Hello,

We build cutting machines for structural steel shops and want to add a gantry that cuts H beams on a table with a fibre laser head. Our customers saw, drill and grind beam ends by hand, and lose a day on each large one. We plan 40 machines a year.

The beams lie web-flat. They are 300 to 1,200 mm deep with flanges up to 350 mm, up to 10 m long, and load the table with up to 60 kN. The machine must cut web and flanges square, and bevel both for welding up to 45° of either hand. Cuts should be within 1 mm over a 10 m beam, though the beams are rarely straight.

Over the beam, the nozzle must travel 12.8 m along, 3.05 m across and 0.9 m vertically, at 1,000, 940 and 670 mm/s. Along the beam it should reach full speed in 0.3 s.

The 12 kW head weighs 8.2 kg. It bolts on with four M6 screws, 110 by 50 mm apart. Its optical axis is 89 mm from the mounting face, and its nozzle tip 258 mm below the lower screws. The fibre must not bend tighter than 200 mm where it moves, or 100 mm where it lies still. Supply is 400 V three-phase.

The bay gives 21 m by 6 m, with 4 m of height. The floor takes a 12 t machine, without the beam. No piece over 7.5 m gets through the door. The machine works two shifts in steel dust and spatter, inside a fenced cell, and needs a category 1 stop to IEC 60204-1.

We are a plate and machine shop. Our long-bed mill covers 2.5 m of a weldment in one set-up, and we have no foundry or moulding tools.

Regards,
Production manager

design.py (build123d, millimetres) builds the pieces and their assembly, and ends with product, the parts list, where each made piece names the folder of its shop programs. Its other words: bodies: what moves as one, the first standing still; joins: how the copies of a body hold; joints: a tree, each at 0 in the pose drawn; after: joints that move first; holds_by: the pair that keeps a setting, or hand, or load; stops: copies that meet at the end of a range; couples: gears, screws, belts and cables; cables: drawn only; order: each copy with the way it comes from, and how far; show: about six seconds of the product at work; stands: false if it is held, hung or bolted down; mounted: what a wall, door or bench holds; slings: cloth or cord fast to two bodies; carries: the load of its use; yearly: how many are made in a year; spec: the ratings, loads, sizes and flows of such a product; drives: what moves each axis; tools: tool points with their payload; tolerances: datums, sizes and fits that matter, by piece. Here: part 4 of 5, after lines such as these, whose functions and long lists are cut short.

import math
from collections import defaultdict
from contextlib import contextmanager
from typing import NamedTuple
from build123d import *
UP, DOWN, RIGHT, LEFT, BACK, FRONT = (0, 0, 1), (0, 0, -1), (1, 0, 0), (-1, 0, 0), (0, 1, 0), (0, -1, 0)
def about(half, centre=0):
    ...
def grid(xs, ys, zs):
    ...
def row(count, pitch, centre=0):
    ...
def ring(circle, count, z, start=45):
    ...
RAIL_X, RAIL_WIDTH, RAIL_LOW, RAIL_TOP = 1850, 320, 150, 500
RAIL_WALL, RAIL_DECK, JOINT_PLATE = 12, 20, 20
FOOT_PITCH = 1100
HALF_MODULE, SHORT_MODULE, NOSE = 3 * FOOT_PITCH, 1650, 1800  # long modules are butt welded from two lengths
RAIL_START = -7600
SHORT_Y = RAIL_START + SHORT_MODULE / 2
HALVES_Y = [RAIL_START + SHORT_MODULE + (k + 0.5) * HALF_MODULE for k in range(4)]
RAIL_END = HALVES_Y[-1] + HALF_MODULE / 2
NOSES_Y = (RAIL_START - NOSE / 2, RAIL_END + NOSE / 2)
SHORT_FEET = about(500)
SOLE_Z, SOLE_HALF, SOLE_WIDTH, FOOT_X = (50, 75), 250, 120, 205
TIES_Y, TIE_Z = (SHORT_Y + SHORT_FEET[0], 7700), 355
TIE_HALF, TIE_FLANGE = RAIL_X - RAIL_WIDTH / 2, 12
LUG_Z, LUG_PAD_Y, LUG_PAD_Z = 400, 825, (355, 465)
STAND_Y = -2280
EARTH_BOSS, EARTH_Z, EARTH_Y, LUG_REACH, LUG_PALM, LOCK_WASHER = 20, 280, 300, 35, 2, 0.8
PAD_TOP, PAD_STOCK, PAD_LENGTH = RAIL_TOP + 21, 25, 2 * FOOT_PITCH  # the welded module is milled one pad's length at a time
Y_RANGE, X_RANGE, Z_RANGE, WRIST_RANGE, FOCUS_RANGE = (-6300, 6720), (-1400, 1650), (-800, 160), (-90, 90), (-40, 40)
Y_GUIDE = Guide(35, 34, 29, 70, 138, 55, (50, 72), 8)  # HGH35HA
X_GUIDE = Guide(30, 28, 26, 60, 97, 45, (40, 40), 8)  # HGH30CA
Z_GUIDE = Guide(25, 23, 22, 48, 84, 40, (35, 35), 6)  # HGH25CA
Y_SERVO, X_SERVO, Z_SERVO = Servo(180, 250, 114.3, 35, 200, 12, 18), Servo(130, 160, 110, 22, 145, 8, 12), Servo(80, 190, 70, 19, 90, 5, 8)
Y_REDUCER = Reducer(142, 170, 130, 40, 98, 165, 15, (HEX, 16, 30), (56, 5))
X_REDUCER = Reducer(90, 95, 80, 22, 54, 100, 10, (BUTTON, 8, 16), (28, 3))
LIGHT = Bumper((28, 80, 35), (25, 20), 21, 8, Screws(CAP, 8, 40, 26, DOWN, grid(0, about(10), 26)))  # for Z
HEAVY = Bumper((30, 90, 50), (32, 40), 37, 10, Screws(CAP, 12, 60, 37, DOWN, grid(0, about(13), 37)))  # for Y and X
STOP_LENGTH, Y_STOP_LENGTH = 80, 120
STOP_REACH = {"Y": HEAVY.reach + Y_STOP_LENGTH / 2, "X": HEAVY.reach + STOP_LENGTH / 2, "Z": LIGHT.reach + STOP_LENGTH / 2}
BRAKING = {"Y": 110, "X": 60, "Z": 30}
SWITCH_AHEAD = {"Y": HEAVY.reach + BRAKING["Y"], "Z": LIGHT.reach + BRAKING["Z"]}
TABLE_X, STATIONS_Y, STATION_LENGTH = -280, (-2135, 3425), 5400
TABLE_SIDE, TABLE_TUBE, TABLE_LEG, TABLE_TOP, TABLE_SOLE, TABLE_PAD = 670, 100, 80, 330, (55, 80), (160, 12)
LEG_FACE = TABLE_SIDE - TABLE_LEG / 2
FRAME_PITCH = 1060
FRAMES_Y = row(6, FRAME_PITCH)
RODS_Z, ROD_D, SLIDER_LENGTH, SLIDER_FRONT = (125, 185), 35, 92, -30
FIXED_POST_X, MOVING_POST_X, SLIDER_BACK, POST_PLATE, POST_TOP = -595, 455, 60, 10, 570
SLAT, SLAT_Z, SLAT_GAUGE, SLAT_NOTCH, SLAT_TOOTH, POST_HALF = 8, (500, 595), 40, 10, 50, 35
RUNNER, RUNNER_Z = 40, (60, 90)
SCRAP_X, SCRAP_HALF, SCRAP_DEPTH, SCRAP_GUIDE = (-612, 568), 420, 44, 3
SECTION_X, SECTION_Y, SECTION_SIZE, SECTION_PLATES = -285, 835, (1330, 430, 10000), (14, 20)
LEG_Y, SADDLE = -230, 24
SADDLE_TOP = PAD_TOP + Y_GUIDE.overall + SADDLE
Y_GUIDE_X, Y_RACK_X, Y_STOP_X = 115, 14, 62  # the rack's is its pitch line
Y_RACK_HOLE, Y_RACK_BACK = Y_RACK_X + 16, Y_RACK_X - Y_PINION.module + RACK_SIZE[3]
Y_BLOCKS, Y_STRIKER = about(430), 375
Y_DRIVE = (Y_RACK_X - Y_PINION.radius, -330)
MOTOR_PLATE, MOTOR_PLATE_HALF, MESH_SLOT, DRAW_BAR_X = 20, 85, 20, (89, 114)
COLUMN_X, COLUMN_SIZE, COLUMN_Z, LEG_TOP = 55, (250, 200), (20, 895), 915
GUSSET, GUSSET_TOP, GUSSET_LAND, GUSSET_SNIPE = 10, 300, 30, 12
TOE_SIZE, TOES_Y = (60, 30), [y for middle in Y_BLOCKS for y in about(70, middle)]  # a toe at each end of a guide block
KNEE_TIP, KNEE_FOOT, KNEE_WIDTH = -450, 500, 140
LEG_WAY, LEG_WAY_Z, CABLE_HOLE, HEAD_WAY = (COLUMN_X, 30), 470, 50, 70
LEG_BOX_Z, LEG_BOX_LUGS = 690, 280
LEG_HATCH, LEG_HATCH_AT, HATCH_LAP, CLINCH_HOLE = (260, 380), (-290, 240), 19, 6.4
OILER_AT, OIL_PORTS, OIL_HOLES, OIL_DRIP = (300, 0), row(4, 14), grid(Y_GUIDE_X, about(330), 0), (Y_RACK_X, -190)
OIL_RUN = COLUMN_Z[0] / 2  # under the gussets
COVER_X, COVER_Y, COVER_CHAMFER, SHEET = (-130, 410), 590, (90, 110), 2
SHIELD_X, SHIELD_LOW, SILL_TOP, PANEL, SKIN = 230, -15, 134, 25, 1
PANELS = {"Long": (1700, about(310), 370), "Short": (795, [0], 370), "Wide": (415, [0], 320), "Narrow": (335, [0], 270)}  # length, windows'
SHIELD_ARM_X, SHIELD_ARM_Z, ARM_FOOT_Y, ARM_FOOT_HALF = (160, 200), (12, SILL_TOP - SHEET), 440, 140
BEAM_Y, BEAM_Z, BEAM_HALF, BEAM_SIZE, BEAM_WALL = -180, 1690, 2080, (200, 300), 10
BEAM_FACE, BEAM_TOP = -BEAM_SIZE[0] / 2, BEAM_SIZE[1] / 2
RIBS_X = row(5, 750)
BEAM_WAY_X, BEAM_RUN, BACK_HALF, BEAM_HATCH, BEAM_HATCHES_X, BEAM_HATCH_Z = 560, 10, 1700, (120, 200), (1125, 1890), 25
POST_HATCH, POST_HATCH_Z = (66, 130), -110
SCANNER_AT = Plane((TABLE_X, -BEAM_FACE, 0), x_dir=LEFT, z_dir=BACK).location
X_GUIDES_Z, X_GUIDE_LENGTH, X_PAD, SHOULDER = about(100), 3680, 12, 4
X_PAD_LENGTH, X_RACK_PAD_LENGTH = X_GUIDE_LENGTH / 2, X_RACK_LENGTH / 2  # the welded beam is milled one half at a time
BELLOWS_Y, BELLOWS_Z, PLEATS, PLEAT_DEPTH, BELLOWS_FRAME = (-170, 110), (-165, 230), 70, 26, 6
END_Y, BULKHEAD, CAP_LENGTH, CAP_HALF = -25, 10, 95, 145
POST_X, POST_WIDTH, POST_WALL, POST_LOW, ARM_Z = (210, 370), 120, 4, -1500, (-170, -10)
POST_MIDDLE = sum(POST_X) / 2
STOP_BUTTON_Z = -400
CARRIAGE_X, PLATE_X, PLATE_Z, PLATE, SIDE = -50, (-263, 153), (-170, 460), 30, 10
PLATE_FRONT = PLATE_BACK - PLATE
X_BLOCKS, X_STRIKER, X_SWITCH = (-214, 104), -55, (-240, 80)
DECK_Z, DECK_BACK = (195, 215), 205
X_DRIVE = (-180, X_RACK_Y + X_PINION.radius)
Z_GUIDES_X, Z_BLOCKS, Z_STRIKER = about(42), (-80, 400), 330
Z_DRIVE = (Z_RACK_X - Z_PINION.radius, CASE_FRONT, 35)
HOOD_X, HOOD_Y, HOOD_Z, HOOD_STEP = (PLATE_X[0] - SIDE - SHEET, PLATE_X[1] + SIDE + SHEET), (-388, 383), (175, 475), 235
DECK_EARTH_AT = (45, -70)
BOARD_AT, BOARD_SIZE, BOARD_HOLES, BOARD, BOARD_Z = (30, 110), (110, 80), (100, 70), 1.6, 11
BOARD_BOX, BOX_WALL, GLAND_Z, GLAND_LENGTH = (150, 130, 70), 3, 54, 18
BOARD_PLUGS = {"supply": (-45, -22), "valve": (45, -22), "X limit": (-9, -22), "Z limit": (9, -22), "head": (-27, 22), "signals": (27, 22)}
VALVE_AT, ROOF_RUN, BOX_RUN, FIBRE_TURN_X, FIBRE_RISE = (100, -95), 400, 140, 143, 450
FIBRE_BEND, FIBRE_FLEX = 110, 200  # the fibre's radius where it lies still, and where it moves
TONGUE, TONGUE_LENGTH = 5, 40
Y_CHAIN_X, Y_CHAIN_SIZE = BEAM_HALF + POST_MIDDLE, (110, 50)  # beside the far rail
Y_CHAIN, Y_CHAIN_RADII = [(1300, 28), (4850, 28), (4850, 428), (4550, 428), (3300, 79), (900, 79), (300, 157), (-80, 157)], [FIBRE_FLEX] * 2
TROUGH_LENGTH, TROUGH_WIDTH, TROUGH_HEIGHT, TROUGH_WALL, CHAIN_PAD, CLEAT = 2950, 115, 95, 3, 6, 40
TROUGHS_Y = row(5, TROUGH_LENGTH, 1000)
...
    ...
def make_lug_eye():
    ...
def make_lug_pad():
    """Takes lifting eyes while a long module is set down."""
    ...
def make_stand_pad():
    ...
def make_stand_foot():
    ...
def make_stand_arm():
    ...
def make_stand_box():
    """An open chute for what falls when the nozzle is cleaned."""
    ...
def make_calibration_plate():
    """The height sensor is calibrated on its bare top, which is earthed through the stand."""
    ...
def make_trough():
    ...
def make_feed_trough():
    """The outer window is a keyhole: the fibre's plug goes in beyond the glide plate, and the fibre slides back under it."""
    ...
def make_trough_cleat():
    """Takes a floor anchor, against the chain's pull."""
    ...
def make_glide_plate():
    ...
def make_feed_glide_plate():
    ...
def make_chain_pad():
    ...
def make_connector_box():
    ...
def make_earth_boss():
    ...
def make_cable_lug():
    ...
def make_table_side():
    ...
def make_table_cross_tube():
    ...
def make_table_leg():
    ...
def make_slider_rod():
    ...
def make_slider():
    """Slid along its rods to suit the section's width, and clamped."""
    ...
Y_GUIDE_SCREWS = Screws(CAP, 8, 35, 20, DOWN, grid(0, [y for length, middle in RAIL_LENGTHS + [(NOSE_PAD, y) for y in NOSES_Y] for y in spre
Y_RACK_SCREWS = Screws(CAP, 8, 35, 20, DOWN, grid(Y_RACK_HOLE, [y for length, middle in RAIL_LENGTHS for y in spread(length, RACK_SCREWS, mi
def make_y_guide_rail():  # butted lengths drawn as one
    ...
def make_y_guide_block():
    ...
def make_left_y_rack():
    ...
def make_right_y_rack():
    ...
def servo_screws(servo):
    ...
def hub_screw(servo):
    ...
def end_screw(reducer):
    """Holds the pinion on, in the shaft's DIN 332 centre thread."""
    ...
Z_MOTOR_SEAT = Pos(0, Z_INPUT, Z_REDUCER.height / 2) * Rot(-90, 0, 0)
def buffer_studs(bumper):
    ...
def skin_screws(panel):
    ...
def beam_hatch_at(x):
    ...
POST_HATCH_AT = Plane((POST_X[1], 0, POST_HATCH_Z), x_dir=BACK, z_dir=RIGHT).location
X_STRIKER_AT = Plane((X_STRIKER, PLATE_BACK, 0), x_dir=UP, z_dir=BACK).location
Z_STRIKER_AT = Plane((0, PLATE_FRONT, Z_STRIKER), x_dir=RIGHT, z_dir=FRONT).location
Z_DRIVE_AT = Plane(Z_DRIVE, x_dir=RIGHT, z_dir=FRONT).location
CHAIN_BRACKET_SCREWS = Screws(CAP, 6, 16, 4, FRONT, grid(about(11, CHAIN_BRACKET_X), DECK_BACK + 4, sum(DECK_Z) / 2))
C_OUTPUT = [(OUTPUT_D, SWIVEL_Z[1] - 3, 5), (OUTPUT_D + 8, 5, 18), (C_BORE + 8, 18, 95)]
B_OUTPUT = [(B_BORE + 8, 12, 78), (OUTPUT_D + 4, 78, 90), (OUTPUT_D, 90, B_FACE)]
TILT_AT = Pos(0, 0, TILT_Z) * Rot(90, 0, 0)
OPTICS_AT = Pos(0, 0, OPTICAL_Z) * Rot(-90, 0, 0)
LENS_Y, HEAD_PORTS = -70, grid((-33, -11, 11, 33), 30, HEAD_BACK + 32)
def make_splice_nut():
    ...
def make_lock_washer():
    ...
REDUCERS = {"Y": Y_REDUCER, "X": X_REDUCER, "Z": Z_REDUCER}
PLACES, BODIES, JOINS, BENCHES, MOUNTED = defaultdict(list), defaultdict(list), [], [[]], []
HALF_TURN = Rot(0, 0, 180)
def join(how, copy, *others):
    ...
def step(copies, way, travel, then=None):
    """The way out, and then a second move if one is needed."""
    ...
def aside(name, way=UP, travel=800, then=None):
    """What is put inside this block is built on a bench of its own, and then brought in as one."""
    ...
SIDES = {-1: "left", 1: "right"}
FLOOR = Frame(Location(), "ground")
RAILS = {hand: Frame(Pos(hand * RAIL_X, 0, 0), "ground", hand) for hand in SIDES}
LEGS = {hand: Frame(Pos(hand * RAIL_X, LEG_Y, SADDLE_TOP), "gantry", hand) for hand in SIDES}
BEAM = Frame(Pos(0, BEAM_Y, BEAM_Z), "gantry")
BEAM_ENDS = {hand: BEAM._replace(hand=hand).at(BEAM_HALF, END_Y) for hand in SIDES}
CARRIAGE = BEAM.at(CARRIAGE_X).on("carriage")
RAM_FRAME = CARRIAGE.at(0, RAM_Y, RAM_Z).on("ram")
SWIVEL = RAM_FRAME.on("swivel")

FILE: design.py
ELBOW_FRAME = SWIVEL.at(turn=TILT_AT)
HEAD = ELBOW_FRAME.on("head")
WALL_X = (RAIL_WIDTH - RAIL_WALL) / 2


def fit_earth(at, frame_piece=None):
    if frame_piece:
        at.put("Earth boss", travel=40, weld=[frame_piece])
    at.put("Cable lug", travel=40)
    at.at(z=EARTH_BOSS + LUG_PALM).put("Lock washer", travel=40)
    at.screw(EARTH_SCREW)


def fit_guide(axis, guide, seat, body, blocks_y, screws):
    """The blocks come on their rail, and are pushed along it for the screws that they cover."""
    rail, blocks = seat.copy(f"{axis} guide rail"), [seat.at(0, y).on(body).copy(f"{axis} guide block") for y in blocks_y]
    step([rail, *blocks], seat.way(UP), 200)
    reach = guide.block_length / 2 + 20
    covered = [p for p in screws.seats if any(abs(p[1] - y) < reach for y in blocks_y)]
    seat.screw(screws._replace(seats=[p for p in screws.seats if p not in covered]), screws._replace(seats=covered))
    BENCHES[-1][-1]["aside"] = {name: list(seat.way(BACK) * 2 * reach) for name in blocks}


def fit_hatch(piece, at, opening):
    at.put(piece, travel=40)
    at.screw(hatch_screws(opening))


def fit_feet(module, places, walls):
    for y in places:
        gussets = [module.at(0, y + dy).put("Foot gusset", DOWN, weld=walls) for dy in about((SOLE_WIDTH + RAIL_WALL) / 2)]
        module.at(0, y).put("Foot sole", DOWN, weld=gussets)
    step(feet := [module.at(*p).copy("Rail foot") for p in grid(about(FOOT_X), places, 0)], DOWN, 80)
    MOUNTED.extend(feet)


def fit_pads(at, size, tops):
    at.at(Y_GUIDE_X).swung().put(f"{size} guide pad", weld=tops)
    if size == "Nose":
        at.at(40).put("Nose strip", weld=tops)
    else:
        at.at(Y_RACK_HOLE).swung().put(f"{size} rack pad", weld=tops)


def fit_top(module, size, walls):
    fit_pads(module, size, [top := module.put(f"{size} top", weld=walls)])
    return top


def weld_long_module(rail, halves, stop_y):
    """Bottoms, sides and tops of the two halves are butt welded all round, and a pair of pads bridges the seam."""
    bottoms, sides, tops = [], [[], []], []
    lug_y = min(about(LUG_PAD_Y, sum(HALVES_Y) / 4), key=lambda y: abs(y - sum(halves) / 2))
    for y, turn in zip(halves, (Location(), HALF_TURN)):
        half = rail.at(0, y, 0, turn)
        bottoms.append(half.put("Long bottom", weld=bottoms))
        for x, side in zip(about(WALL_X), sides):
            side.append(rail.at(x, y, 0, turn).put("Long side", weld=[bottoms[-1], *side]))
        walls = [side[-1] for side in sides]
        half.at(0, -HALF_MODULE / 2).put("Joint plate", weld=walls)
        half.at(0, FOOT_PITCH).put("Rail diaphragm", weld=walls)
        tops.append(half.put("Long top", weld=walls + tops))
        if abs(stop_y - y) < HALF_MODULE / 2:
            rail.at(Y_STOP_X, stop_y, RAIL_TOP).put("Y stop", weld=tops[-1:])
        if abs(lug_y - y) < HALF_MODULE / 2:
            rail.at(-RAIL_WIDTH / 2, lug_y).swung().put("Lug pad", LEFT, weld=walls[:1])
        fit_feet(half, row(3, FOOT_PITCH), walls)
    for y, under in zip(row(3, PAD_LENGTH, sum(halves) / 2), (tops[:1], tops, tops[1:])):
        fit_pads(rail.at(0, y), "Long", under)
    return walls


def weld_short_module(rail, stop_y):
    module = rail.at(0, SHORT_Y)
    bottom = module.put("Short bottom")
    walls = [module.at(x).put(f"Short {side} side", weld=[bottom]) for x, side in zip(about(WALL_X), ("inner", "outer"))]
    for turn in (Location(), HALF_TURN):
        module.at(turn=turn).at(0, -SHORT_MODULE / 2).put("Joint plate", weld=walls)
    rail.at(Y_STOP_X, stop_y, RAIL_TOP).put("Y stop", weld=[fit_top(module, "Short", walls)])
    fit_feet(module, SHORT_FEET, walls)


def weld_nose(rail, far):
    turn, module = HALF_TURN if far else Location(), rail.at(0, NOSES_Y[far])
    nose = module.at(turn=turn)
    bottom = nose.put("Nose bottom")
    walls = [module.at(x, turn=turn).put("Nose tie side" if far and x < 0 else "Nose side", weld=[bottom]) for x in about(WALL_X)]
    nose.at(0, NOSE / 2).put("Nose joint plate", weld=walls)
    nose.at(0, -NOSE / 2).put("Nose cap", weld=walls)
    nose.at(0, -NOSE / 2).put("End plate", weld=[fit_top(module, "Nose", walls)])


def splice(joint, screws, nuts):
    """Dowels, bolts and nuts go in through the hand holes."""
    plate = f"Joint plate-{len(PLACES['Joint plate']) - 1}" if nuts else f"Nose joint plate-{len(PLACES['Nose joint plate'])}"
    for x in (-1, 1):
        half, dowel = (s._replace(seats=[p for p in s.seats if p[0] * x > 0]) for s in (screws, SPLICE_DOWELS))
        out = list(joint.way((x, 0, 0)) * 150)
        joint.dowel(dowel, plate, 120, out)
        step(joint.screws(half), joint.way(BACK), 120, out)
        if nuts:
            step([joint.facing(tuple(p), FRONT).copy("Splice nut") for p in along(half, half.grip)], joint.way(FRONT), 90, out)


def build_rails():
    stops = [LEG_Y + Y_STRIKER + end + math.copysign(STOP_REACH["Y"], end) for end in Y_RANGE]
    for hand, rail in RAILS.items():
        with aside(f"{SIDES[hand]} short module"):
            weld_short_module(rail, stops[0])
        for k in (0, 2):
            with aside(f"{SIDES[hand]} long module {k // 2 + 1}"):
                inner, outer = weld_long_module(rail, HALVES_Y[k:k + 2], stops[1])
                if hand < 0 and k == 0:
                    STAND.put("Stand pad", RIGHT, weld=[inner])
                elif k == 0:
                    fit_earth(RAIL_EARTH, outer)
            splice(rail.at(0, HALVES_Y[k] - HALF_MODULE / 2), SPLICE, True)
        for far, joint in enumerate((rail.at(0, RAIL_START), rail.at(0, RAIL_END, 0, HALF_TURN))):
            with aside(f"{SIDES[hand]} nose {far + 1}"):
                weld_nose(rail, far)
            splice(joint, NOSE_SPLICE, False)
        for k, y in enumerate(SHORT_FEET):
            lug = rail.at(RAIL_WIDTH / 2, SHORT_Y + y).swung()
            with aside(f"{SIDES[hand]} lug {k + 1}", lug.way(RIGHT), 200):
                plate = lug.put("Lug plate")
                lug.at(LUG_SCREWS.grip, 0, LUG_Z).put("Lug eye", RIGHT, weld=[plate])
            lug.screw(LUG_SCREWS)
    for k, y in enumerate(TIES_Y):
        ends = [rail.at(-RAIL_WIDTH / 2, y).swung() for rail in RAILS.values()]
        with aside(f"tie {k + 1}"):
            tie = FLOOR.at(0, y).put("Tie tube")
            for end in ends:
                end.put("Tie flange", RIGHT, weld=[tie])
        for end in ends:
            end.put("Tie shim")
            end.screw(TIE_SCREWS)
    with aside("calibration stand", RIGHT, 200):
        foot = STAND.put("Stand foot")
        arm = STAND.put("Stand arm", RIGHT, weld=[foot])
        STAND.put("Stand box", RIGHT, weld=[arm])
        STAND.put("Calibration plate", weld=[arm])
    STAND.screw_on_washers(STAND_SCREWS, serrated=True)
    for hand, rail in RAILS.items():
        fit_guide("Y", Y_GUIDE, rail.at(Y_GUIDE_X, 0, PAD_TOP), "gantry", [LEG_Y + y for y in Y_BLOCKS], Y_GUIDE_SCREWS)
        rail.at(z=PAD_TOP).put(f"{SIDES[hand].title()} Y rack", travel=200)
        rail.at(z=PAD_TOP).screw(Y_RACK_SCREWS)
    for y in TROUGHS_Y:
        at, fed = FLOOR.at(Y_CHAIN_X, y), y == TROUGHS_Y[2]
        channel = at.put("Feed trough" if fed else "Trough")
        for x, along_y, _ in grid(about((TROUGH_WIDTH + CLEAT) / 2 + TROUGH_WALL), about(1100), 0):
            MOUNTED.append(at.at(x, along_y).put("Trough cleat", weld=[channel]))
        if y < Y_CHAIN[0][0]:
            at.put("Feed glide plate" if fed else "Glide plate", weld=[channel])
    FLOOR.at(Y_CHAIN_X).put("Chain pad", weld=["Feed trough-1"])
    MOUNTED.append(FEED.put("Connector box"))


def build_station(number, station, earth):
    frames = [station.at(0, y) for y in FRAMES_Y]
    slides = [f"sliders {2 * number - 1 + k // 3}" for k in range(len(frames))]
    left = station.at(-TABLE_SIDE).put("Table side")
    crosses = [frame.put("Table cross tube", weld=[left]) for frame in frames]
    sides = (left, station.at(TABLE_SIDE).put("Table side", RIGHT, weld=crosses))
    fit_earth(earth, sides[1])
    legs, soles, posts = [], [], {FIXED_POST_X: [], MOVING_POST_X: []}
    for frame, cross, slide in zip(frames, crosses, slides):
        legs.append(frame.at(-TABLE_SIDE).put("Table leg", DOWN, weld=sides[:1]))
        guides = [frame.at(z=z).put("Slider rod", RIGHT, weld=legs[-1:]) for z in RODS_Z]
        slider = frame.on(slide).at(MOVING_POST_X).put("Slider", RIGHT)
        legs.append(frame.at(TABLE_SIDE).put("Table leg", DOWN, weld=[sides[1], *guides]))
        inset = TABLE_PAD[0] / 2 * ((frame is frames[0]) - (frame is frames[-1]))
        for x, leg, side in zip(about(TABLE_SIDE), legs[-2:], sides):
            soles.append(frame.at(x).put("Table sole", DOWN, weld=[leg]))
            frame.at(x + math.copysign(10, x), inset).put("Table pad", weld=[side])
        posts[MOVING_POST_X].append(frame.on(slide).at(MOVING_POST_X, SLIDER_BACK + POST_PLATE / 2).put("Moving post", BACK, weld=[slider]))
        frame.on(slide).at(MOVING_POST_X).put("Post hook", weld=posts[MOVING_POST_X][-1:])
        posts[FIXED_POST_X].append(frame.at(FIXED_POST_X, turn=HALF_TURN).put("Fixed post", weld=[cross]))
        if frame is not frames[0]:
            frame.put("Table baffle", FRONT, weld=legs[-2:])
        frame.on(slide).screw(SLIDER_SCREW)
    for k, way in ((1, FRONT), (4, BACK)):
        frames[k].on(slides[k]).at(MOVING_POST_X).put("Handle bar", way, 2300)
        frames[k].on(slides[k]).screw(BAR_SCREW)
    runners = [station.at(x).put("Tray runner", DOWN, weld=soles[k::2]) for k, x in enumerate(about(LEG_FACE - RUNNER / 2))]
    for end in (-1, 1):
        station.at(0, end * (FRAMES_Y[-1] + (TABLE_LEG - RUNNER) / 2)).put("Table end bar", DOWN, weld=runners)
        for x, side in zip(about(TABLE_SIDE), sides):
            station.at(x, end * (STATION_LENGTH / 2 - 2)).put("Table end cap", (0, end, 0), weld=[side])
    step(feet := [station.at(*p).copy("Table foot") for p in grid(about(TABLE_SIDE), FRAMES_Y, 0)], DOWN, 80)
    MOUNTED.extend(feet)
    for y in row(5, FRAME_PITCH):
        bay = station.at(0, y, RUNNER_Z[1] + SCRAP_GUIDE)
        guides = [bay.at(turn=turn).put("Tray guide", RIGHT, 1400, weld=runners) for turn in (Location(), HALF_TURN)]
        bay.put("Tray stop", LEFT, weld=runners[:1])
        with aside(f"scrap tray {len(PLACES['Scrap tray']) + 1}", RIGHT, 1400):
            bay.put("Tray handle", RIGHT, weld=[bay.put("Scrap tray", rests=guides)])
    for x, y, bodies in ((FIXED_POST_X, 0, [station.body] * 2), (MOVING_POST_X, SLIDER_BACK + POST_PLATE / 2, slides[::3])):
        for slot in about(SLAT_GAUGE / 2, x):
            station.on(bodies[0]).at(slot, y, 0, HALF_TURN).put("Slat", rests=posts[x][:3])
            station.on(bodies[1]).at(slot, y).put("Slat", rests=posts[x][3:])


def fit_striker(at, bumper):
    piece, buffer = ("Heavy striker", "Heavy buffer") if bumper is HEAVY else ("Striker", "Buffer")
    with aside(f"{piece.lower()} {len(PLACES[piece]) + 1}", at.way(UP), 100):
        at.put(piece)
        for stud in buffer_studs(bumper):
            at.facing(stud.seats[0], [-v for v in stud.way]).put(buffer, travel=30)
    at.screw(bumper.screws)


def fit_reducer(axis, name, at, mesh_turn):
    """The reducer comes as one unit; its pinion is keyed, pressed on with a tooth toward the rack, and held by an end screw."""
    shaft = at.at(turn=Rot(0, 0, mesh_turn)).on(f"{name} pinion")
    seat = at.at(turn=MOTOR_SEATS[axis]).on(f"{name} rotor")
    step([at.copy(f"{axis} reducer"), output := shaft.copy(f"{axis} reducer output"), seat.copy(f"{axis} reducer input")], at.way(UP), 150)
    shaft.put(f"{axis} pinion", DOWN, 120, press=[output])
    shaft.put(f"{axis} end washer", DOWN, 20)
    shaft.screw(end_screw(REDUCERS[axis]))


def fit_switch(face, depth):
    """Screwed in until its face stands 3 from the stop, and locked at this depth behind it."""
    face.put("Limit switch", travel=60)
    face.at(z=depth).put("Switch nut", travel=60)


def fit_servo(axis, name, at, servo):
    seat = at.at(turn=MOTOR_SEATS[axis])
    step([seat.copy(f"{axis} servo"), rotor := seat.on(f"{name} rotor").copy(f"{axis} rotor")], seat.way(UP), 100)
    join("clamp", rotor.replace("rotor", "reducer input"), rotor)
    seat.screw(servo_screws(servo))
    step(seat.on(f"{name} rotor").screws(hub_screw(servo)), seat.way(FRONT), servo.flange / 2 + 20)


def build_leg(hand):
    leg, side = LEGS[hand], SIDES[hand]
    with aside(f"{side} saddle"):
        saddle = leg.flipped(-SADDLE / 2).put("Saddle")
        leg.at(*Y_DRIVE).swung().put("Pinion guard", DOWN, weld=[saddle])
        fit_striker(leg.facing((Y_STOP_X, Y_STRIKER, -SADDLE), DOWN, RIGHT), HEAVY)
    leg.screw(Y_BLOCK_SCREWS)
    for y in about(SWITCH_AHEAD["Y"], Y_STRIKER):
        fit_switch(leg.at(Y_STOP_X, y, -SADDLE - 3), SADDLE + 3)
    with aside(f"{side} leg"):
        foot = leg.swung().put("Leg foot")
        column = leg.swung().put("Leg column", weld=[foot])
        for turn in (Location(), HALF_TURN):
            brace = leg.at(Y_GUIDE_X, turn=turn)
            gusset = brace.put("Leg gusset", BACK, weld=[column, foot])
            for y in TOES_Y[2:]:
                brace.at(0, y).put("Gusset toe", DOWN, weld=[gusset])
        head = leg.flipped((COLUMN_Z[1] + LEG_TOP) / 2).put("Leg head", (0, 0, hand), weld=[column])
        knees = [leg.swung().at(0, y).put("Knee plate", LEFT, 600, weld=[column, head]) for y in about(KNEE_WIDTH / 2 + 4)]
        face = COLUMN_X - COLUMN_SIZE[0] / 2
        slope = math.degrees(math.atan2(COLUMN_Z[1] - KNEE_FOOT, face - KNEE_TIP))
        leg.swung().at(KNEE_TIP, 0, COLUMN_Z[1], Rot(0, slope, 0)).put("Knee strip", DOWN, 100, weld=knees)
        if hand > 0:
            fit_earth(LEG_EARTH, column)
    for screws in (LEG_SCREWS, *(shifted(TOE_SCREWS, Y_GUIDE_X, y) for y in TOES_Y)):
        step(leg.screws(screws), UP, GUSSET_TOP + screws.length)
    for face in (FRONT, BACK):
        leg.facing((COLUMN_X, face[1] * COLUMN_SIZE[1] / 2, LEG_WAY_Z), face).put("Grommet", travel=30, snap=[column])
    drive = leg.at(*Y_DRIVE, MOTOR_PLATE).swung()
    drive.put("Draw bar")
    drive.screw(DRAW_BAR_SCREWS)
    with aside(f"{side} Y drive", travel=1100):
        drive.put("Motor plate")
        fit_reducer("Y", f"{side} Y", Y_DRIVES[hand], 90 - 90 * hand)
        Y_DRIVES[hand].screw(Y_REDUCER_SCREWS)
    drive.screw(DRAW_SCREWS)
    drive.screw_on_washers(MESH_SCREWS)
    fit_servo("Y", f"{side} Y", Y_DRIVES[hand], Y_SERVO)
    box = leg.facing((COLUMN_X, COLUMN_SIZE[1] / 2, LEG_BOX_Z), BACK, LEFT)
    box.put("Terminal box" if hand > 0 else "Oil pump", travel=60)
    box.screw(LEG_BOX_SCREWS)
    leg.at(*OILER_AT).put("Oil distributor")
    leg.at(*OILER_AT).screw(VALVE_SCREWS)

def build_beam():
    with aside("crossbeam"):
        channel = BEAM.put("Beam channel")
        for x in RIBS_X:
            BEAM.at(x).put("Beam rib", BACK, weld=[channel])
        back = BEAM.put("Beam back", BACK, weld=[channel])
        for (hand, end), travel in zip(BEAM_ENDS.items(), X_RANGE):
            LEGS[hand].flipped((LEG_TOP + BEAM_Z - BEAM_TOP - SADDLE_TOP) / 2).put("Beam pad", (0, 0, -hand), weld=[channel])
            BEAM.at(hand * BEAM_HATCHES_X[1]).put("Beam back end", BACK, weld=[channel, back])
            end.at(BULKHEAD * (hand < 0)).put("Bulkhead", RIGHT, weld=[channel])
            BEAM.facing((CARRIAGE_X + X_STRIKER + travel + hand * STOP_REACH["X"], BEAM_FACE, 0), FRONT, UP).put("X stop", weld=[channel])
            BEAM.at(CARRIAGE_X + X_SWITCH[0] + travel + hand * (STOP_LENGTH / 2 - BRAKING["X"]), X_SWITCH[1], BEAM_TOP, Rot(0, 0, 90)).put("Low stop", weld=[channel])
        seats = [BEAM.facing((0, BEAM_FACE - X_PAD, z), FRONT, DOWN) for z in X_GUIDES_Z]
        for hand in SIDES:
            for seat in seats:
                seat.at(0, hand * X_PAD_LENGTH / 2).put("X guide pad", weld=[channel])
            BEAM.at(hand * X_RACK_PAD_LENGTH / 2).put("X rack pad", weld=[channel])
        BEAM.put("Chain tray", weld=[BEAM.at(x).put("Tray arm", BACK, weld=[back]) for x in TRAY_ARMS])
        for leg in LEGS.values():
            leg.facing((*LEG_WAY, BEAM_Z - BEAM_TOP - SADDLE_TOP), DOWN).put("Grommet", travel=60, snap=[channel])
    for k, leg in enumerate(LEGS.values(), 1):
        leg.screw(BEAM_SCREWS)
        leg.dowel(BEAM_DOWELS, f"Beam pad-{k}")
    BEAM.facing((BEAM_WAY_X, -BEAM_FACE, X_CHAIN[0][1]), BACK, RIGHT).put("Beam grommet", travel=30, snap=[back])
    for x in BEAM_HATCHES_X:
        for hand in SIDES:
            fit_hatch("Beam hatch", BEAM.at(turn=beam_hatch_at(hand * x)), BEAM_HATCH)
    for seat in seats:
        fit_guide("X", X_GUIDE, seat, "carriage", [CARRIAGE_X + x for x in X_BLOCKS], X_GUIDE_SCREWS)
    BEAM.put("X rack")
    BEAM.screw(X_RACK_SCREWS)
    SCANNER.put("Profile scanner", BACK)
    SCANNER.screw(SCANNER_SCREWS)


def build_carriage():
    with aside("ram and carriage plate", FRONT, 400):
        ram = RAM_FRAME.put("Ram")
        for piece, way in (("Ram foot", DOWN), ("Z rack pad", LEFT), ("Chain bar", UP)):
            RAM_FRAME.put(piece, way, weld=[ram])
        for travel in Z_RANGE:
            RAM_FRAME.facing((0, RAM / 2, Z_STRIKER - RAM_Z - travel - math.copysign(STOP_REACH["Z"], travel)), BACK, LEFT).put("Low stop", weld=[ram])
        for x in Z_GUIDES_X:
            seat = RAM_FRAME.facing((x, RAM / 2 - RAM_SEAT[1], Z_GUIDE_MIDDLE), BACK, LEFT)
            fit_guide("Z", Z_GUIDE, seat, "carriage", [z - RAM_Z - Z_GUIDE_MIDDLE for z in Z_BLOCKS], Z_GUIDE_SCREWS)
        RAM_FRAME.put("Z rack", LEFT)
        RAM_FRAME.screw(Z_RACK_SCREWS)
        with aside("carriage plate", BACK, 100):
            CARRIAGE.put("Carriage plate")
            fit_striker(CARRIAGE.at(turn=X_STRIKER_AT), HEAVY)
            fit_striker(CARRIAGE.at(turn=Z_STRIKER_AT), LIGHT)
        CARRIAGE.screw(Z_BLOCK_SCREWS)
    CARRIAGE.screw(X_BLOCK_SCREWS)
    with aside("deck", travel=400):
        CARRIAGE.put("Deck")
        CARRIAGE.put("Finger guard", DOWN)
        CARRIAGE.screw(FINGER_GUARD_SCREWS)
    CARRIAGE.screw(DECK_SCREWS)
    with aside("X drive", travel=400):
        X_DRIVE_FRAME.put("X motor plate")
        fit_reducer("X", "X", X_DRIVE_FRAME, -90)
        X_DRIVE_FRAME.screw(X_REDUCER_SCREWS)
    X_DRIVE_FRAME.put("Jack block")
    X_DRIVE_FRAME.screw(JACK_BLOCK_SCREWS)
    X_DRIVE_FRAME.facing(tuple(along(JACK_SCREW, JACK_SCREW.grip)[0]), BACK).put("Jack nut", travel=30)
    X_DRIVE_FRAME.screw(JACK_SCREW)
    X_DRIVE_FRAME.screw_on_washers(X_PLATE_SCREWS)
    for k, (hand, side) in enumerate(SIDES.items()):
        CARRIAGE.put(f"{side.title()} carriage side", (hand, 0, 0), 100)
        CARRIAGE.screw(SIDE_PLATE_SCREWS[k], SIDE_DECK_SCREWS[k])
        with aside(f"{side} bellows", travel=500):
            inner = CARRIAGE.at(PLATE_X[k] + hand * (SIDE + BELLOWS_FRAME / 2)).put("Bellows frame")
            cloth = BEAM.on("carriage").put(f"{side.title()} bellows", (hand, 0, 0), glue=[inner])
            BEAM.at(hand * (BEAM_HALF - BELLOWS_FRAME / 2)).put("Bellows frame", (hand, 0, 0), glue=[cloth])
        BEAM_ENDS[hand].screw(BELLOWS_OUTER_SCREWS)
        CARRIAGE.screw(BELLOWS_INNER_SCREWS[k])
    fit_switch(DECK.at(*X_SWITCH, -30), 30)
    for z in about(SWITCH_AHEAD["Z"], Z_STRIKER):
        fit_switch(CARRIAGE.facing((0, PLATE_FRONT - 4, z), BACK), PLATE + 4)
    fit_earth(DECK_EARTH)
    fit_servo("X", "X", X_DRIVE_FRAME, X_SERVO)
    with aside("Z drive", FRONT, 200):
        CARRIAGE.put("Gear case")
        fit_reducer("Z", "Z", Z_DRIVE_FRAME, 0)
        Z_DRIVE_FRAME.screw(Z_REDUCER_SCREWS)
    CARRIAGE.screw_on_washers(CASE_SCREWS)
    fit_servo("Z", "Z", Z_DRIVE_FRAME, Z_SERVO)
    CARRIAGE.put("Cheek", FRONT)
    step(CARRIAGE.screws(CHEEK_SCREWS), FRONT, 150)
    CARRIAGE.put("Chain bracket", BACK)
    CARRIAGE.screw(CHAIN_BRACKET_SCREWS)
    VALVE.put("Gas valve")
    VALVE.screw(VALVE_SCREWS)
    BOX.put("Board box")
    BOX.screw(BOX_SCREWS)
    BOARD_FRAME.put("Distribution board")
    BOARD_FRAME.screw(BOARD_SCREWS)
    BOX.put("Board box lid")
    BOX.screw(BOX_LID_SCREWS)


def build_wrist():
    with aside("swivel drive", DOWN, 200):
        RAM_FRAME.put("Mounting disc")
        step([RAM_FRAME.copy("C gearmotor"), SWIVEL.copy("C output")], UP, 60)
        RAM_FRAME.screw(C_CASE_SCREWS)
    RAM_FRAME.screw(MOUNT_SCREWS)
    SWIVEL.put("Output disc", DOWN, 50)
    SWIVEL.dowel(SWIVEL_DOWEL, "Output disc-1")
    SWIVEL.screw(C_OUTPUT_SCREWS)
    SWIVEL.put("Swivel column", DOWN, 60)
    ELBOW_FRAME.put("Elbow", FRONT, 60)
    SWIVEL.screw(*COLUMN_SCREWS[1], *COLUMN_SCREWS[0])
    step([ELBOW_FRAME.copy("B gearmotor"), HEAD.copy("B output")], HEAD.way(UP), 100)
    ELBOW_FRAME.screw(B_CASE_SCREWS)
    ELBOW_FRAME.put("Elbow cap", DOWN, 50)
    ELBOW_FRAME.screw(ELBOW_CAP_SCREWS)
    HEAD.put("Tilt hub")
    HEAD.put("Head plate")
    HEAD.dowel(HUB_DOWEL, "Tilt hub-1")
    HEAD.screw(HUB_SCREWS)
    with aside("cutting head", HEAD.way(UP), 200):
        step([HEAD.copy("Cutting head"), OPTICS.at(z=LENS_Y).on("lens").copy("Focus lens")], UP, 100)
        OPTICS.at(z=NOSE_Y).put("Nozzle", DOWN, 30)
    HEAD.screw(HEAD_SCREWS)
    socket = OPTICS.at(z=SOCKET_Y)
    socket.put("Fibre plug", travel=60)
    socket.put("Lock ring", travel=110)
    BENCHES[-1][-1]["turn"] = {"at": list(socket.origin.position), "axis": list(UP), "angle": -BAYONET_TURN}
    with aside("fibre bracket", UP, 260):
        HEAD.put("Fibre bracket")
        for piece, at, screws in (("Preamplifier", PREAMP_AT, PREAMP_SCREWS), ("Lead socket", CLAMP_AT, FITTING_SCREWS)):
            HEAD.at(*at, HEAD_BACK + BRACKET).put(piece)
            HEAD.at(*at, HEAD_BACK + BRACKET).screw(screws)
    HEAD.screw(BRACKET_SCREWS)
    HEAD.put("Conduit clamp", travel=80)
    HEAD.screw(CONDUIT_CLAMP_SCREWS)
    RAM_FRAME.put("Conduit elbow", FRONT, 60)
    RAM_FRAME.screw(CONDUIT_ELBOW_SCREWS)


def build_guard(hand, end):
    """One half of a leg's cover, with the shield that it carries; end is -1 in front."""
    leg = LEGS[hand]
    side, across = "Long" if end < 0 else "Short", "Wide" if hand < 0 else "Narrow"
    length, width = PANELS[side][0], PANELS[across][0]
    reach, trailing = COVER_Y + length + PANEL, hand > 0 and end > 0
    over = Rot(180 * (hand * end > 0), 0, 0)
    door = leg.facing((COVER_X[hand > 0], *LEG_HATCH_AT), (hand, 0, 0), BACK)
    panels = ((side, leg.facing((SHIELD_X, end * (COVER_Y + length / 2), SHIELD_LOW), LEFT, (0, -hand, 0))),
              (across, leg.facing((SHIELD_X - PANEL - width / 2, end * reach, SHIELD_LOW), (0, -end, 0), (end, 0, 0))))
    with aside(f"{SIDES[hand]} {'front' if end < 0 else 'rear'} guard", (0, end, 0), 700):
        shell = leg.swung().put(f"{SIDES[hand].title()} hatch shell" if end < 0 else "Mirrored cover shell" if hand > 0 else "Cover shell")
        for x, y, _ in hatch_screws(LEG_HATCH).seats if end < 0 else []:
            door.facing((x, y, -SHEET), DOWN).put("Clinch nut", travel=20, press=[shell])
        leg.swung().at(z=LEG_TOP - SHEET - 2.5, turn=over).put("Cover rim", (0, 0, -hand * end), weld=[shell])
        sill_box = leg.swung().put(f"{side} {across.lower()} sill", DOWN, weld=[shell])
        arm = leg.at(sum(SHIELD_ARM_X) / 2, turn=Rot(0, 0, 90 - 90 * end)).put(f"{side} shield arm", FRONT, reach, weld=[sill_box])
        leg.at(y=end * ARM_FOOT_Y).swung().put("Arm foot", DOWN, weld=[arm])
        trays = [panels[0][1].put(f"{side} tray", DOWN, weld=[shell, sill_box])]
        corner = leg.at(SHIELD_X - PANEL / 2, end * (reach - PANEL / 2)).put("Corner post", RIGHT, weld=trays[:1])
        trays.append(panels[1][1].put("Rear tray" if trailing else f"{across} tray", DOWN, weld=[corner, sill_box]))
        for (panel, at), tray in zip(panels, trays):
            step(standoffs := [at.at(x, y).copy("Standoff") for x, y, _ in skin_screws(panel).seats], at.way(DOWN), 40)
            join("press", tray, *standoffs)
            lining = at.put(f"{panel} lining", travel=60, glue=[tray])
            for x in PANELS[panel][1]:
                at.at(x).put("Side pane" if panel == side else f"{panel} pane", travel=60, glue=[lining])  # bedded in silicone
            at.put(f"{panel} skin", travel=60)
            at.screw(skin_screws(panel))
        if trailing:
            at.put("Rail guard", DOWN)
            at.bolt(GUARD_SCREWS)
            at.put("Guard shoe", FRONT, 100)
            at.screw(SHOE_SCREWS)

    def this_end(screws):
        return screws._replace(seats=[(x, -end * y, z) for x, y, z in screws.seats])

    leg.at(y=end * ARM_FOOT_Y).screw(ARM_SCREWS)
    for screws in SHELL_SCREWS:
        step(leg.screws(this_end(screws)), -leg.way(screws.way), 400)
    step([leg.swung().at(z=LEG_TOP - SHEET / 2, turn=over).copy("Cover lid")], UP, 3, (0, end * 700, 0))
    leg.screw(this_end(LID_SCREWS))
    if end < 0:
        fit_hatch("Leg hatch", door, LEG_HATCH)


def build_covers():
    for hand, end in BEAM_ENDS.items():
        for way in (-1, 1):
            build_guard(hand, way)
        with aside(f"{SIDES[hand]} post", end.way(RIGHT), 300):
            flange = end.swung().put("Post flange")
            arm = end.swung().put("Post arm", RIGHT, weld=[flange])
            upright = end.swung().put(f"{SIDES[hand].title()} post", RIGHT, weld=[arm])
            if hand > 0:
                end.put("Tow plate", DOWN, weld=[upright])
                fit_hatch("Post hatch", end.at(turn=POST_HATCH_AT), POST_HATCH)
            button = end.facing((POST_MIDDLE, POST_WIDTH / 2, STOP_BUTTON_Z), BACK, LEFT)
            button.put("Stop button", travel=60)
            button.screw(BUTTON_BOX_SCREWS)
        end.screw(POST_SCREWS)
        end.swung().put("Beam cap", travel=500)
        end.screw(CAP_SCREWS)
    FLOOR.at(Y_CHAIN_X).put("Y chain", BACK, 300)
    FLOOR.at(Y_CHAIN_X).screw(Y_CHAIN_SCREWS[0])
    FLOOR.at(Y_CHAIN_X).on("gantry").screw(Y_CHAIN_SCREWS[1])
    BEAM.put("X chain", LEFT, 500)
    BEAM.bolt(X_CHAIN_SCREWS[0])
    BEAM.on("carriage").bolt(X_CHAIN_SCREWS[1])
    with aside("chain stand", travel=1200):
        plate = CARRIAGE.put("Stand plate")
        CARRIAGE.put("Chain stand", weld=[plate])
        CARRIAGE.at(0, ROOF_WAY_Y, HOOD_Z[1]).put("Roof grommet", DOWN, 40, snap=[plate])
    CARRIAGE.screw(STAND_PLATE_SCREWS)
    CARRIAGE.put("Z chain", travel=800)
    CARRIAGE.bolt(Z_CHAIN_SCREWS[0])
    step(CARRIAGE.on("ram").screws(Z_CHAIN_SCREWS[1]), FRONT, 120)
    with aside("front hood", FRONT, 400):
        shell = CARRIAGE.put("Front hood")
        CARRIAGE.put("Hood front", FRONT, weld=[shell])
    with aside("rear hood", UP, 300, (0, 600, 0)):
        shell = CARRIAGE.put("Rear hood")
        for piece, way in (("Hood back", BACK), ("Chain canopy", LEFT)):
            CARRIAGE.put(piece, way, weld=[shell])
    CARRIAGE.screw(*HOOD_SCREWS)


STAND = FLOOR.at(-TIE_HALF, STAND_Y)
FEED = FLOOR.at(Y_CHAIN_X + 130, TROUGHS_Y[2])
RAIL_EARTH = RAILS[1].facing((RAIL_WIDTH / 2, EARTH_Y, EARTH_Z), RIGHT, DOWN)
TABLE_EARTHS = [FLOOR.facing((TABLE_X + TABLE_SIDE + TABLE_TUBE / 2, y, EARTH_Z), RIGHT, DOWN) for y in (STATIONS_Y[0] + FRAMES_Y[-1], STATIONS_Y[1] + FRAMES_Y[0])]
LEG_EARTH = LEGS[1].facing((COLUMN_X + COLUMN_SIZE[0] / 2, 50, LEG_BOX_Z), RIGHT, DOWN)
SCANNER = BEAM.at(turn=SCANNER_AT)
DECK = CARRIAGE.at(z=DECK_Z[1])
DECK_EARTH = DECK.at(*DECK_EARTH_AT, -EARTH_BOSS, HALF_TURN)
BOX, BOARD_FRAME, VALVE = DECK.at(*BOARD_AT), DECK.at(*BOARD_AT, BOARD_Z), DECK.at(*VALVE_AT)
OPTICS = HEAD.at(turn=OPTICS_AT)
Y_DRIVES = {hand: leg.at(*Y_DRIVE, MOTOR_PLATE)._replace(hand=1) for hand, leg in LEGS.items()}
X_DRIVE_FRAME, Z_DRIVE_FRAME = DECK.at(*X_DRIVE), CARRIAGE.at(turn=Z_DRIVE_AT)
MOTOR_SEATS = {"Y": Pos(0, 0, Y_REDUCER.height), "X": Pos(0, 0, X_REDUCER.height), "Z": Z_MOTOR_SEAT}

build_rails()
for number, station_y in enumerate(STATIONS_Y, 1):
    with aside(f"station {number}"):
        build_station(number, FLOOR.at(TABLE_X, station_y), TABLE_EARTHS[number - 1])
for leg_hand in SIDES:
    build_leg(leg_hand)
build_beam()
build_carriage()
build_wrist()
build_covers()
SLATS = [f"Slat-{k + 1}" for k in range(len(PLACES["Slat"]))]
SECTION = FLOOR.at(SECTION_X, SECTION_Y, SLAT_Z[1] + SECTION_PLATES[0] / 2).copy("H section")
step([SECTION], UP, 50, (0, -15000, 0))  # a crane lowers it onto the slats while the gantry waits at one end


# ---- Cables and hoses
CABLES = []
LINES = {  # diameter, colour, and the lane in the chains: across, and off their middle plane
    "right Y motor": (12, "orange", 42, 6), "left Y motor": (12, "orange", 29, 6), "control": (10, "grey", 17, 6), "gas": (10, "black", 6, 6), "water in": (8, "black", -4, 6),
    "water out": (8, "black", -13, 6), "X motor": (9, "orange", -23, 6), "Z motor": (9, "orange", -33, 6), "supply": (8, "grey", -43, 6),
    "right Y encoder": (7, "green", 36, -6), "left Y encoder": (7, "green", 27, -6), "earth": (7, "green-yellow", 18, -6), "C": (7, "black", 9, -6), "fibre": (8, "black", 0, -6),
    "B": (7, "black", -9, -6), "X encoder": (7, "green", -18, -6), "Z encoder": (7, "green", -27, -6), "signals": (8, "grey", -36, -6), "scanner": (6, "grey", -44, -6)}
Z_LANES = {"water in": -26, "fibre": -17, "water out": -8, "gas": 2, "head": 11, "B": 19, "C": 27}
LEG_LANES = [p[:2] for p in ring(30, 10, 0)]


def via(frame, *points, radius=0):
    return [(frame.body, frame.point(*p), radius) for p in points]


def abreast(route, across, u, v):
    """The corners of a line that runs beside a route: u along across, as this lies at the start, and v square to it."""
    ways = [(b[1] - a[1]).normalized() for a, b in zip(route, route[1:])]
    shift, corners = Vector(across) * u + Vector(across).cross(ways[0]) * v, []
    for (body, point, radius), before, after in zip(route, ways[:1] + ways, ways + ways[-1:]):
        mitre, inward = (before + after).normalized(), after - before * after.dot(before)
        corners.append((body, point + shift - before * shift.dot(mitre) / before.dot(mitre), radius - shift.dot(inward) / max(inward.length, 1e-6)))
        shift -= mitre * 2 * shift.dot(mitre)
    return corners


def lay(d, colour, corners):
    """Lays a line through its corners, each rounded to four diameters or its own radius."""
    points = [p for _, p, _ in corners]
    legs = [b - a for a, b in zip(points, points[1:])]
    wanted = [0, *(max(corner[2], 4 * d) * math.tan(math.radians(a.get_angle(b)) / 2) for corner, a, b in zip(corners[1:], legs, legs[1:])), 0]
    share = [leg.length / (a + b + 2.5) for leg, a, b in zip(legs, wanted, wanted[1:])]
    marks = [(corners[0][0], points[0], legs[0])]
    for k, (body, _, _) in enumerate(corners[1:-1]):
        setback = wanted[k + 1] * min(1, share[k], share[k + 1])
        marks += [(body, points[k + 1] + leg.normalized() * setback * side, leg) for side, leg in ((-1, legs[k]), (1, legs[k + 1]))]
    marks.append((corners[-1][0], points[-1], legs[-1]))
    marks = [mark for mark, after in zip(marks, marks[1:]) if (after[1] - mark[1]).length > 2] + marks[-1:]
    CABLES.append({"d": d, "finish": f"{colour} rubber", "through": [[body, [round(v, 2) for v in p], [round(v, 4) for v in way.normalized()]] for body, p, way in marks]})


def feed(name, onward):
    """Lays a line from the connector box through the Y chain, up the right post, into the beam and onward."""
    d, colour, *lane = LINES[name]
    y, z = TROUGHS_Y[2] + 50, Y_CHAIN[0][1]
    chain = [c for k, (p, r) in enumerate(zip(Y_CHAIN, [0, *Y_CHAIN_RADII])) for c in via(FLOOR.on("ground" if k < 6 else "gantry"), (Y_CHAIN_X, *p), radius=r)]
    route = (via(FLOOR, (FEED.origin.position.X, y, z), (Y_CHAIN_X, y, z), radius=FIBRE_BEND) + chain
             + via(BEAM_ENDS[1], (POST_MIDDLE, -20, Y_CHAIN[-1][1] - BEAM_Z), *grid((POST_MIDDLE, -30), -20, -77), radius=FIBRE_BEND))
    lay(d, colour, abreast(route, BACK, *lane) + onward)


def through_x_chain(name):
    """Along the beam, out of its back, through the X chain and forward under the hood."""
    u, v = LINES[name][2:]
    fixed, low, high, moving = [(x, X_CHAIN_Y, z) for x, z in X_CHAIN]
    route = (via(BEAM, *grid((1600, BEAM_WAY_X), 0, fixed[2]), (BEAM_WAY_X, *fixed[1:]), radius=FIBRE_BEND) + via(BEAM, fixed, low, high, radius=FIBRE_FLEX)
             + via(CARRIAGE, (137 - v, *moving[1:]), radius=FIBRE_BEND * (name == "fibre")))
    return abreast(route, BACK, u, v) + ([] if name == "fibre" else via(CARRIAGE, (137 - v, 170, ROOF_RUN + u)))


def through_z_chain(name, radius=0):
    """Up through the roof, where the fibre passes in front of the others, over the arch and down past the chain bar."""
    x = Z_LANES[name]
    fixed, rear, front, moving = [(x, y + side * Z_LANES_OUT, z) for (y, z), side in zip(Z_CHAIN, (1, 1, -1, -1))]
    foot = (*fixed[:2], FIBRE_RISE) if name == "fibre" else (x, ROOF_WAY_Y, ROOF_RUN)
    return (via(CARRIAGE, foot, fixed, radius=radius) + via(CARRIAGE.at(z=Z_LANES_OUT), rear, front, radius=Z_CHAIN_RADII[0] + Z_LANES_OUT)
            + via(CARRIAGE.on("ram").at(z=-TONGUE_LENGTH), moving, radius=radius))


def through_leg(hand, lane, reach=-250, face=BACK):
    """From inside the beam, reach outboard of the leg's column, down it and out of its back or front."""
    (x, y), z = LEG_WAY, BEAM_Z + BEAM_RUN - SADDLE_TOP
    return abreast(via(LEGS[hand], (x + reach, y, z), (x, y, z), (x, y, LEG_WAY_Z), (x, face[1] * 165, LEG_WAY_Z)), BACK, *lane)


def terminal(k, y=165):
    return via(LEGS[1], (row(10, 18, COLUMN_X)[k], y, LEG_BOX_Z - 125))


def board_plug(name):
    """From in front of the board's box, through a gland and down onto a plug."""
    x, y = BOARD_PLUGS[name]
    return via(BOX, (x, -125, GLAND_Z), (x, y, GLAND_Z), (x, y, BOARD_Z + BOARD + 7))


def over_box(name):
    """From above the board's box, down its front and onto a plug."""
    return via(BOX, (BOARD_PLUGS[name][0], -125, BOX_RUN)) + board_plug(name)


def motor_plug(axis, frame, servo, k, out):
    z, y = (0.68, 0.9)[k] * servo.length, servo.flange / 2 + 18
    return via(frame.at(turn=MOTOR_SEATS[axis]), (0, y + out, z), (0, y, z))

def wire_gantry():
    lanes = iter(LEG_LANES)
    feed("control", through_leg(1, (0, 0), 70) + terminal(5))
    feed("earth", through_leg(1, next(lanes), 70) + terminal(8))
    lay(*LINES["earth"][:2], (through_leg(1, next(lanes), -150) + terminal(7))[::-1] + through_x_chain("earth")
        + via(DECK_EARTH, (80, 0, 215), (80, 0, EARTH_BOSS + 5), (LUG_REACH, 0, EARTH_BOSS + 5)))
    for hand, end in BEAM_ENDS.items():
        button = via(end, (POST_MIDDLE, POST_WIDTH / 2, STOP_BUTTON_Z), (POST_MIDDLE, 20, STOP_BUTTON_Z), *grid((POST_MIDDLE, -30), 20, -40))
        lay(6, "yellow", button + through_leg(1, next(lanes), 70 * hand) + terminal(5 + hand))
    pump = via(LEGS[-1], (COLUMN_X, 165, LEG_BOX_Z - 125))
    lay(6, "grey", pump + through_leg(-1, (0, 0))[::-1] + through_leg(1, next(lanes)) + terminal(3))
    x, y, z = BEAM_WAY_X + LINES["scanner"][2], LINES["scanner"][2], X_CHAIN[0][1] + 22
    feed("scanner", via(BEAM, (1600, y, z), (x, y, z), (x, 35 - BEAM_FACE, z)) + via(SCANNER, (-100, z, 35)))
    for hand, leg in LEGS.items():
        for k, lead in enumerate(("motor", "encoder")):
            feed(f"{SIDES[hand]} Y {lead}", through_leg(hand, LEG_LANES[8 + k], 70 * hand, FRONT) + motor_plug("Y", Y_DRIVES[hand], Y_SERVO, k, 57))
        for k, y in enumerate(about(SWITCH_AHEAD["Y"], Y_STRIKER)):
            switch = via(leg, *grid(Y_STOP_X, y, (45, 100)), (COLUMN_X, 205 + 10 * k, 400))
            over = through_leg(-1, LEG_LANES[k])[::-1] + through_leg(1, next(lanes)) if hand < 0 else []
            lay(5, "grey", switch + over + terminal(1 + k, 165 if over else 205))
        port = via(leg, *grid(OILER_AT[0], OIL_PORTS[2], (LEG_WAY_Z, 45)))
        over = through_leg(-1, LEG_LANES[2])[::-1] + through_leg(1, next(lanes)) if hand > 0 else via(leg, (COLUMN_X + 30, 165, LEG_WAY_Z))
        lay(4, "white", via(LEGS[-1], (COLUMN_X - 30 * hand, 165, LEG_BOX_Z - 125)) + over + via(leg, (OILER_AT[0], 165, LEG_WAY_Z)) + port)
        lay(4, "white", via(leg, *grid(OILER_AT[0], OIL_PORTS[1], (45, 100)), (230, OIL_DRIP[1], OIL_RUN), *grid(*OIL_DRIP, (OIL_RUN, -47))))
        for (x, y, _), port_y, block_y in zip(OIL_HOLES, OIL_PORTS[::3], Y_BLOCKS):
            nipple = block_y - math.copysign(Y_GUIDE.block_length / 2, y)
            lay(4, "white", via(leg, *grid(OILER_AT[0], port_y, (45, 80)), (x, y, OIL_RUN), (x, y, -38), (x, nipple, -38)))


def wire_earth():
    """Rails, gantry and both tables; the tables' wires are also the height sensor's return."""
    for k, stud in enumerate([RAIL_EARTH, *TABLE_EARTHS]):
        (x, y, z), lane = stud.point(LUG_REACH, 0, EARTH_BOSS + 5), TROUGHS_Y[2] + 30 * k - 90
        lay(7, "green-yellow", via(FLOOR, (FEED.origin.position.X, lane, 26), (Y_CHAIN_X - 120, lane, 26), (Y_CHAIN_X - 200, lane, 5), (x, y, 5), (x, y, z)))
    x, y, z = LEG_EARTH.point(LUG_REACH, 0, EARTH_BOSS + 5) - LEGS[1].origin.position
    lay(7, "green-yellow", terminal(9) + via(LEGS[1], (136, 165, 510), (x, 165, 510), (x, y, 510), (x, y, z)))


def wire_carriage():
    for k, lead in enumerate(("motor", "encoder")):
        feed(f"X {lead}", through_x_chain(f"X {lead}") + motor_plug("X", X_DRIVE_FRAME, X_SERVO, k, 75))
        alley = via(CARRIAGE, *grid((135, Z_DRIVE[0]), -135, 375 + 15 * k))
        feed(f"Z {lead}", through_x_chain(f"Z {lead}") + alley + motor_plug("Z", Z_DRIVE_FRAME, Z_SERVO, k, 132))
    round_fibre = via(DECK, (FIBRE_TURN_X, Z_CHAIN_BACK, BOX_RUN))
    for name, detour in (("supply", []), ("signals", round_fibre)):
        feed(name, through_x_chain(name) + detour + over_box(name))
    lay(5, "grey", via(CARRIAGE, (*X_SWITCH, DECK_Z[0] + 62), (*X_SWITCH, 315), (-80, X_SWITCH[1], 315)) + via(BOX, (BOARD_PLUGS["X limit"][0], -125, 100)) + board_plug("X limit"))
    for z in about(SWITCH_AHEAD["Z"], Z_STRIKER):
        lay(5, "grey", via(CARRIAGE, (0, PLATE_FRONT + 68, z), (0, -85, z)) + board_plug("Z limit"))
    lay(5, "grey", via(VALVE, (0, 22, 85), (0, 45, 85)) + board_plug("valve"))


def wire_head():
    slot, low = RAM_SLOT[0], PLUG_TAIL + FIBRE_BEND
    knee = CONDUIT_CORNER - (LOOP_TOP - slot)
    loop = (via(RAM_FRAME, (0, CONDUIT_CORNER, slot), radius=FIBRE_BEND)
            + via(RAM_FRAME, (0, knee, LOOP_TOP), *grid(0, LOOP_FRONT, (LOOP_TOP, TILT_Z + low)), radius=LOOP_RADIUS))
    start = via(RAM_FRAME, (0, -RAM / 2, slot))
    lay(CONDUIT, "black", start + loop + via(HEAD, (0, low, OPTICAL_Z + FIBRE_BEND)))
    lay(SLEEVE, "black", start + loop[:2] + via(RAM_FRAME, (0, SLEEVE_END, LOOP_TOP)))
    conduit = via(RAM_FRAME, *grid(0, 40, (1200, slot)), radius=FIBRE_BEND) + loop
    height = X_CHAIN[-1][1] - LINES["fibre"][3]
    feed("fibre", through_x_chain("fibre") + via(CARRIAGE, (FIBRE_TURN_X, Z_CHAIN_BACK + Z_LANES_OUT, height), radius=FIBRE_BEND) + through_z_chain("fibre", FIBRE_BEND)
         + conduit + via(OPTICS, *grid(0, 0, (low, PLUG_TAIL)), radius=FIBRE_BEND))
    ports = [via(HEAD, (x, 110, z), (x, y + 14, z)) for x, y, z in HEAD_PORTS]
    nipples = [via(OPTICS.at(z=SOCKET_Y + NIPPLE_LENGTH), p) for p in NIPPLES]
    z = HEAD_PORTS[0][2]
    slant = HEAD.at(0, low, OPTICAL_Z + FIBRE_BEND * (1 - math.tan(math.radians(HOSE_TURN / 2))), Rot(90 - HOSE_TURN, 0, 0))
    past_clamp = conduit + via(slant, (0, 0, 0), radius=FIBRE_BEND) + via(slant, (0, -100, 0))
    for name, u, end in (("water in", -5, nipples[0]), ("water out", 5, via(OPTICS, (HEAD_PORTS[3][0], 0, 200)) + ports[3])):
        feed(name, through_x_chain(name) + through_z_chain(name) + abreast(past_clamp, RIGHT, u, 6.3) + end)
    lay(6, "black", nipples[1] + via(OPTICS, (*NIPPLES[1][:2], 248)) + via(HEAD, (HEAD_PORTS[2][0], 248, z)) + ports[2])

    def to_elbow(name, x, y=0):
        return via(RAM_FRAME, *grid(Z_LANES[name] + 22, 0, (1200, 240)), *grid(x, y, (130, 60))) + via(ELBOW_FRAME, (x, 205, -y), (x, 115, ELBOW_WAY[0] - y))

    def to_head(name, x):
        return to_elbow(name, x) + via(ELBOW_FRAME, (x, 0, ELBOW_WAY[0])) + via(HEAD, (x, 0, 90), (x, 0, HUB_WAY_Z), (x, 110, HUB_WAY_Z))

    valve = [via(VALVE, (x, 0, ROOF_RUN - DECK_Z[1]), (x, 0, 110)) for x in (10, -10)]
    feed("gas", through_x_chain("gas") + valve[0])
    lay(10, "black", valve[1][::-1] + through_z_chain("gas") + to_head("gas", -4.5) + ports[1])
    feed("C", through_x_chain("C") + through_z_chain("C") + via(RAM_FRAME, *grid(49, 0, (1200, C_OUTPUT[-1][2]))))
    feed("B", through_x_chain("B") + through_z_chain("B") + to_elbow("B", 2, 8) + via(ELBOW_FRAME, *grid(2, 28, (ELBOW_WAY[0] - 8, B_OUTPUT[0][1]))))
    x, y = CLAMP_AT
    lay(7, "black", over_box("head")[::-1] + through_z_chain("head") + to_head("head", 4.5) + via(HEAD, (x, 110, z), (x, y - 11, z)))
    lay(6, "black", via(HEAD, (HEAD_PORTS[0][0], y - 11, z)) + ports[0][1:])
    lay(4, "black", via(HEAD, (x, y + 11, z), (x, PREAMP_AT[1] - 25, z)))
    x, y = PREAMP_AT[0] + PREAMP_SOCKET[0], PREAMP_AT[1]
    lay(3, "black", via(HEAD, (x, y, HEAD_BACK + BRACKET + PREAMP_SOCKET[2]), *grid(x, (y, 90), OPTICAL_Z), *grid(-51, (40, SENSOR_SOCKET[1]), OPTICAL_Z), SENSOR_SOCKET))


wire_earth()
wire_gantry()
wire_carriage()
wire_head()


def placed(name, piece):
    return [place * piece for place in PLACES[name]]


if __name__ == "__main__":
    assembly = Compound(children=[
        *placed("Short bottom", make_short_bottom()),  # Short bottom
        *placed("Short inner side", make_short_inner_side()),  # Short inner side
        *placed("Short outer side", make_short_outer_side()),  # Short outer side
        *placed("Joint plate", make_joint_plate()),  # Joint plate
        *placed("Short top", make_short_top()),  # Short top
        *placed("Short guide pad", make_short_guide_pad()),  # Short guide pad
        *placed("Short rack pad", make_short_rack_pad()),  # Short rack pad
        *placed("Y stop", make_y_stop()),  # Y stop
        *placed("Foot gusset", make_foot_gusset()),  # Foot gusset
        *placed("Foot sole", make_foot_sole()),  # Foot sole
        *placed("Rail foot", make_rail_foot()),  # Rail foot
        *placed("Long bottom", make_long_bottom()),  # Long bottom
        *placed("Long side", make_long_side()),  # Long side
        *placed("Rail diaphragm", make_rail_diaphragm()),  # Rail diaphragm
        *placed("Long top", make_long_top()),  # Long top
        *placed("Lug pad", make_lug_pad()),  # Lug pad
        *placed("Long guide pad", make_long_guide_pad()),  # Long guide pad
        *placed("Long rack pad", make_long_rack_pad()),  # Long rack pad
        *placed("Stand pad", make_stand_pad()),  # Stand pad
        *placed("Splice nut", make_splice_nut()),  # Splice nut
        *placed("Nose bottom", make_nose_bottom()),  # Nose bottom
        *placed("Nose side", make_nose_side()),  # Nose side
        *placed("Nose joint plate", make_nose_joint_plate()),  # Nose joint plate
        *placed("Nose cap", make_nose_cap()),  # Nose cap
        *placed("Nose top", make_nose_top()),  # Nose top
        *placed("Nose guide pad", make_nose_guide_pad()),  # Nose guide pad
        *placed("Nose strip", make_nose_strip()),  # Nose strip
        *placed("End plate", make_end_plate()),  # End plate
        *placed("Nose tie side", make_nose_tie_side()),  # Nose tie side
        *placed("Lug plate", make_lug_plate()),  # Lug plate
        *placed("Lug eye", make_lug_eye()),  # Lug eye
        *placed("Earth boss", make_earth_boss()),  # Earth boss
        *placed("Cable lug", make_cable_lug()),  # Cable lug
        *placed("Lock washer", make_lock_washer()),  # Lock washer
        *placed("Tie tube", make_tie_tube()),  # Tie tube
        *placed("Tie flange", make_tie_flange()),  # Tie flange
        *placed("Tie shim", make_tie_shim()),  # Tie shim
        *placed("Stand foot", make_stand_foot()),  # Stand foot
        *placed("Stand arm", make_stand_arm()),  # Stand arm
        *placed("Stand box", make_stand_box()),  # Stand box
        *placed("Calibration plate", make_calibration_plate()),  # Calibration plate
        *placed("Y guide rail", make_y_guide_rail()),  # Y guide rail
        *placed("Y guide block", make_y_guide_block()),  # Y guide block
        *placed("Left Y rack", make_left_y_rack()),  # Left Y rack
        *placed("Right Y rack", make_right_y_rack()),  # Right Y rack
        *placed("Trough", make_trough()),  # Trough
        *placed("Trough cleat", make_trough_cleat()),  # Trough cleat
        *placed("Glide plate", make_glide_plate()),  # Glide plate
        *placed("Feed trough", make_feed_trough()),  # Feed trough
        *placed("Feed glide plate", make_feed_glide_plate()),  # Feed glide plate
        *placed("Chain pad", make_chain_pad()),  # Chain pad
        *placed("Connector box", make_connector_box()),  # Connector box
        *placed("Table side", make_table_side()),  # Table side
        *placed("Table cross tube", make_table_cross_tube()),  # Table cross tube
        *placed("Table leg", make_table_leg()),  # Table leg
        *placed("Slider rod", make_slider_rod()),  # Slider rod
        *placed("Slider", make_slider()),  # Slider
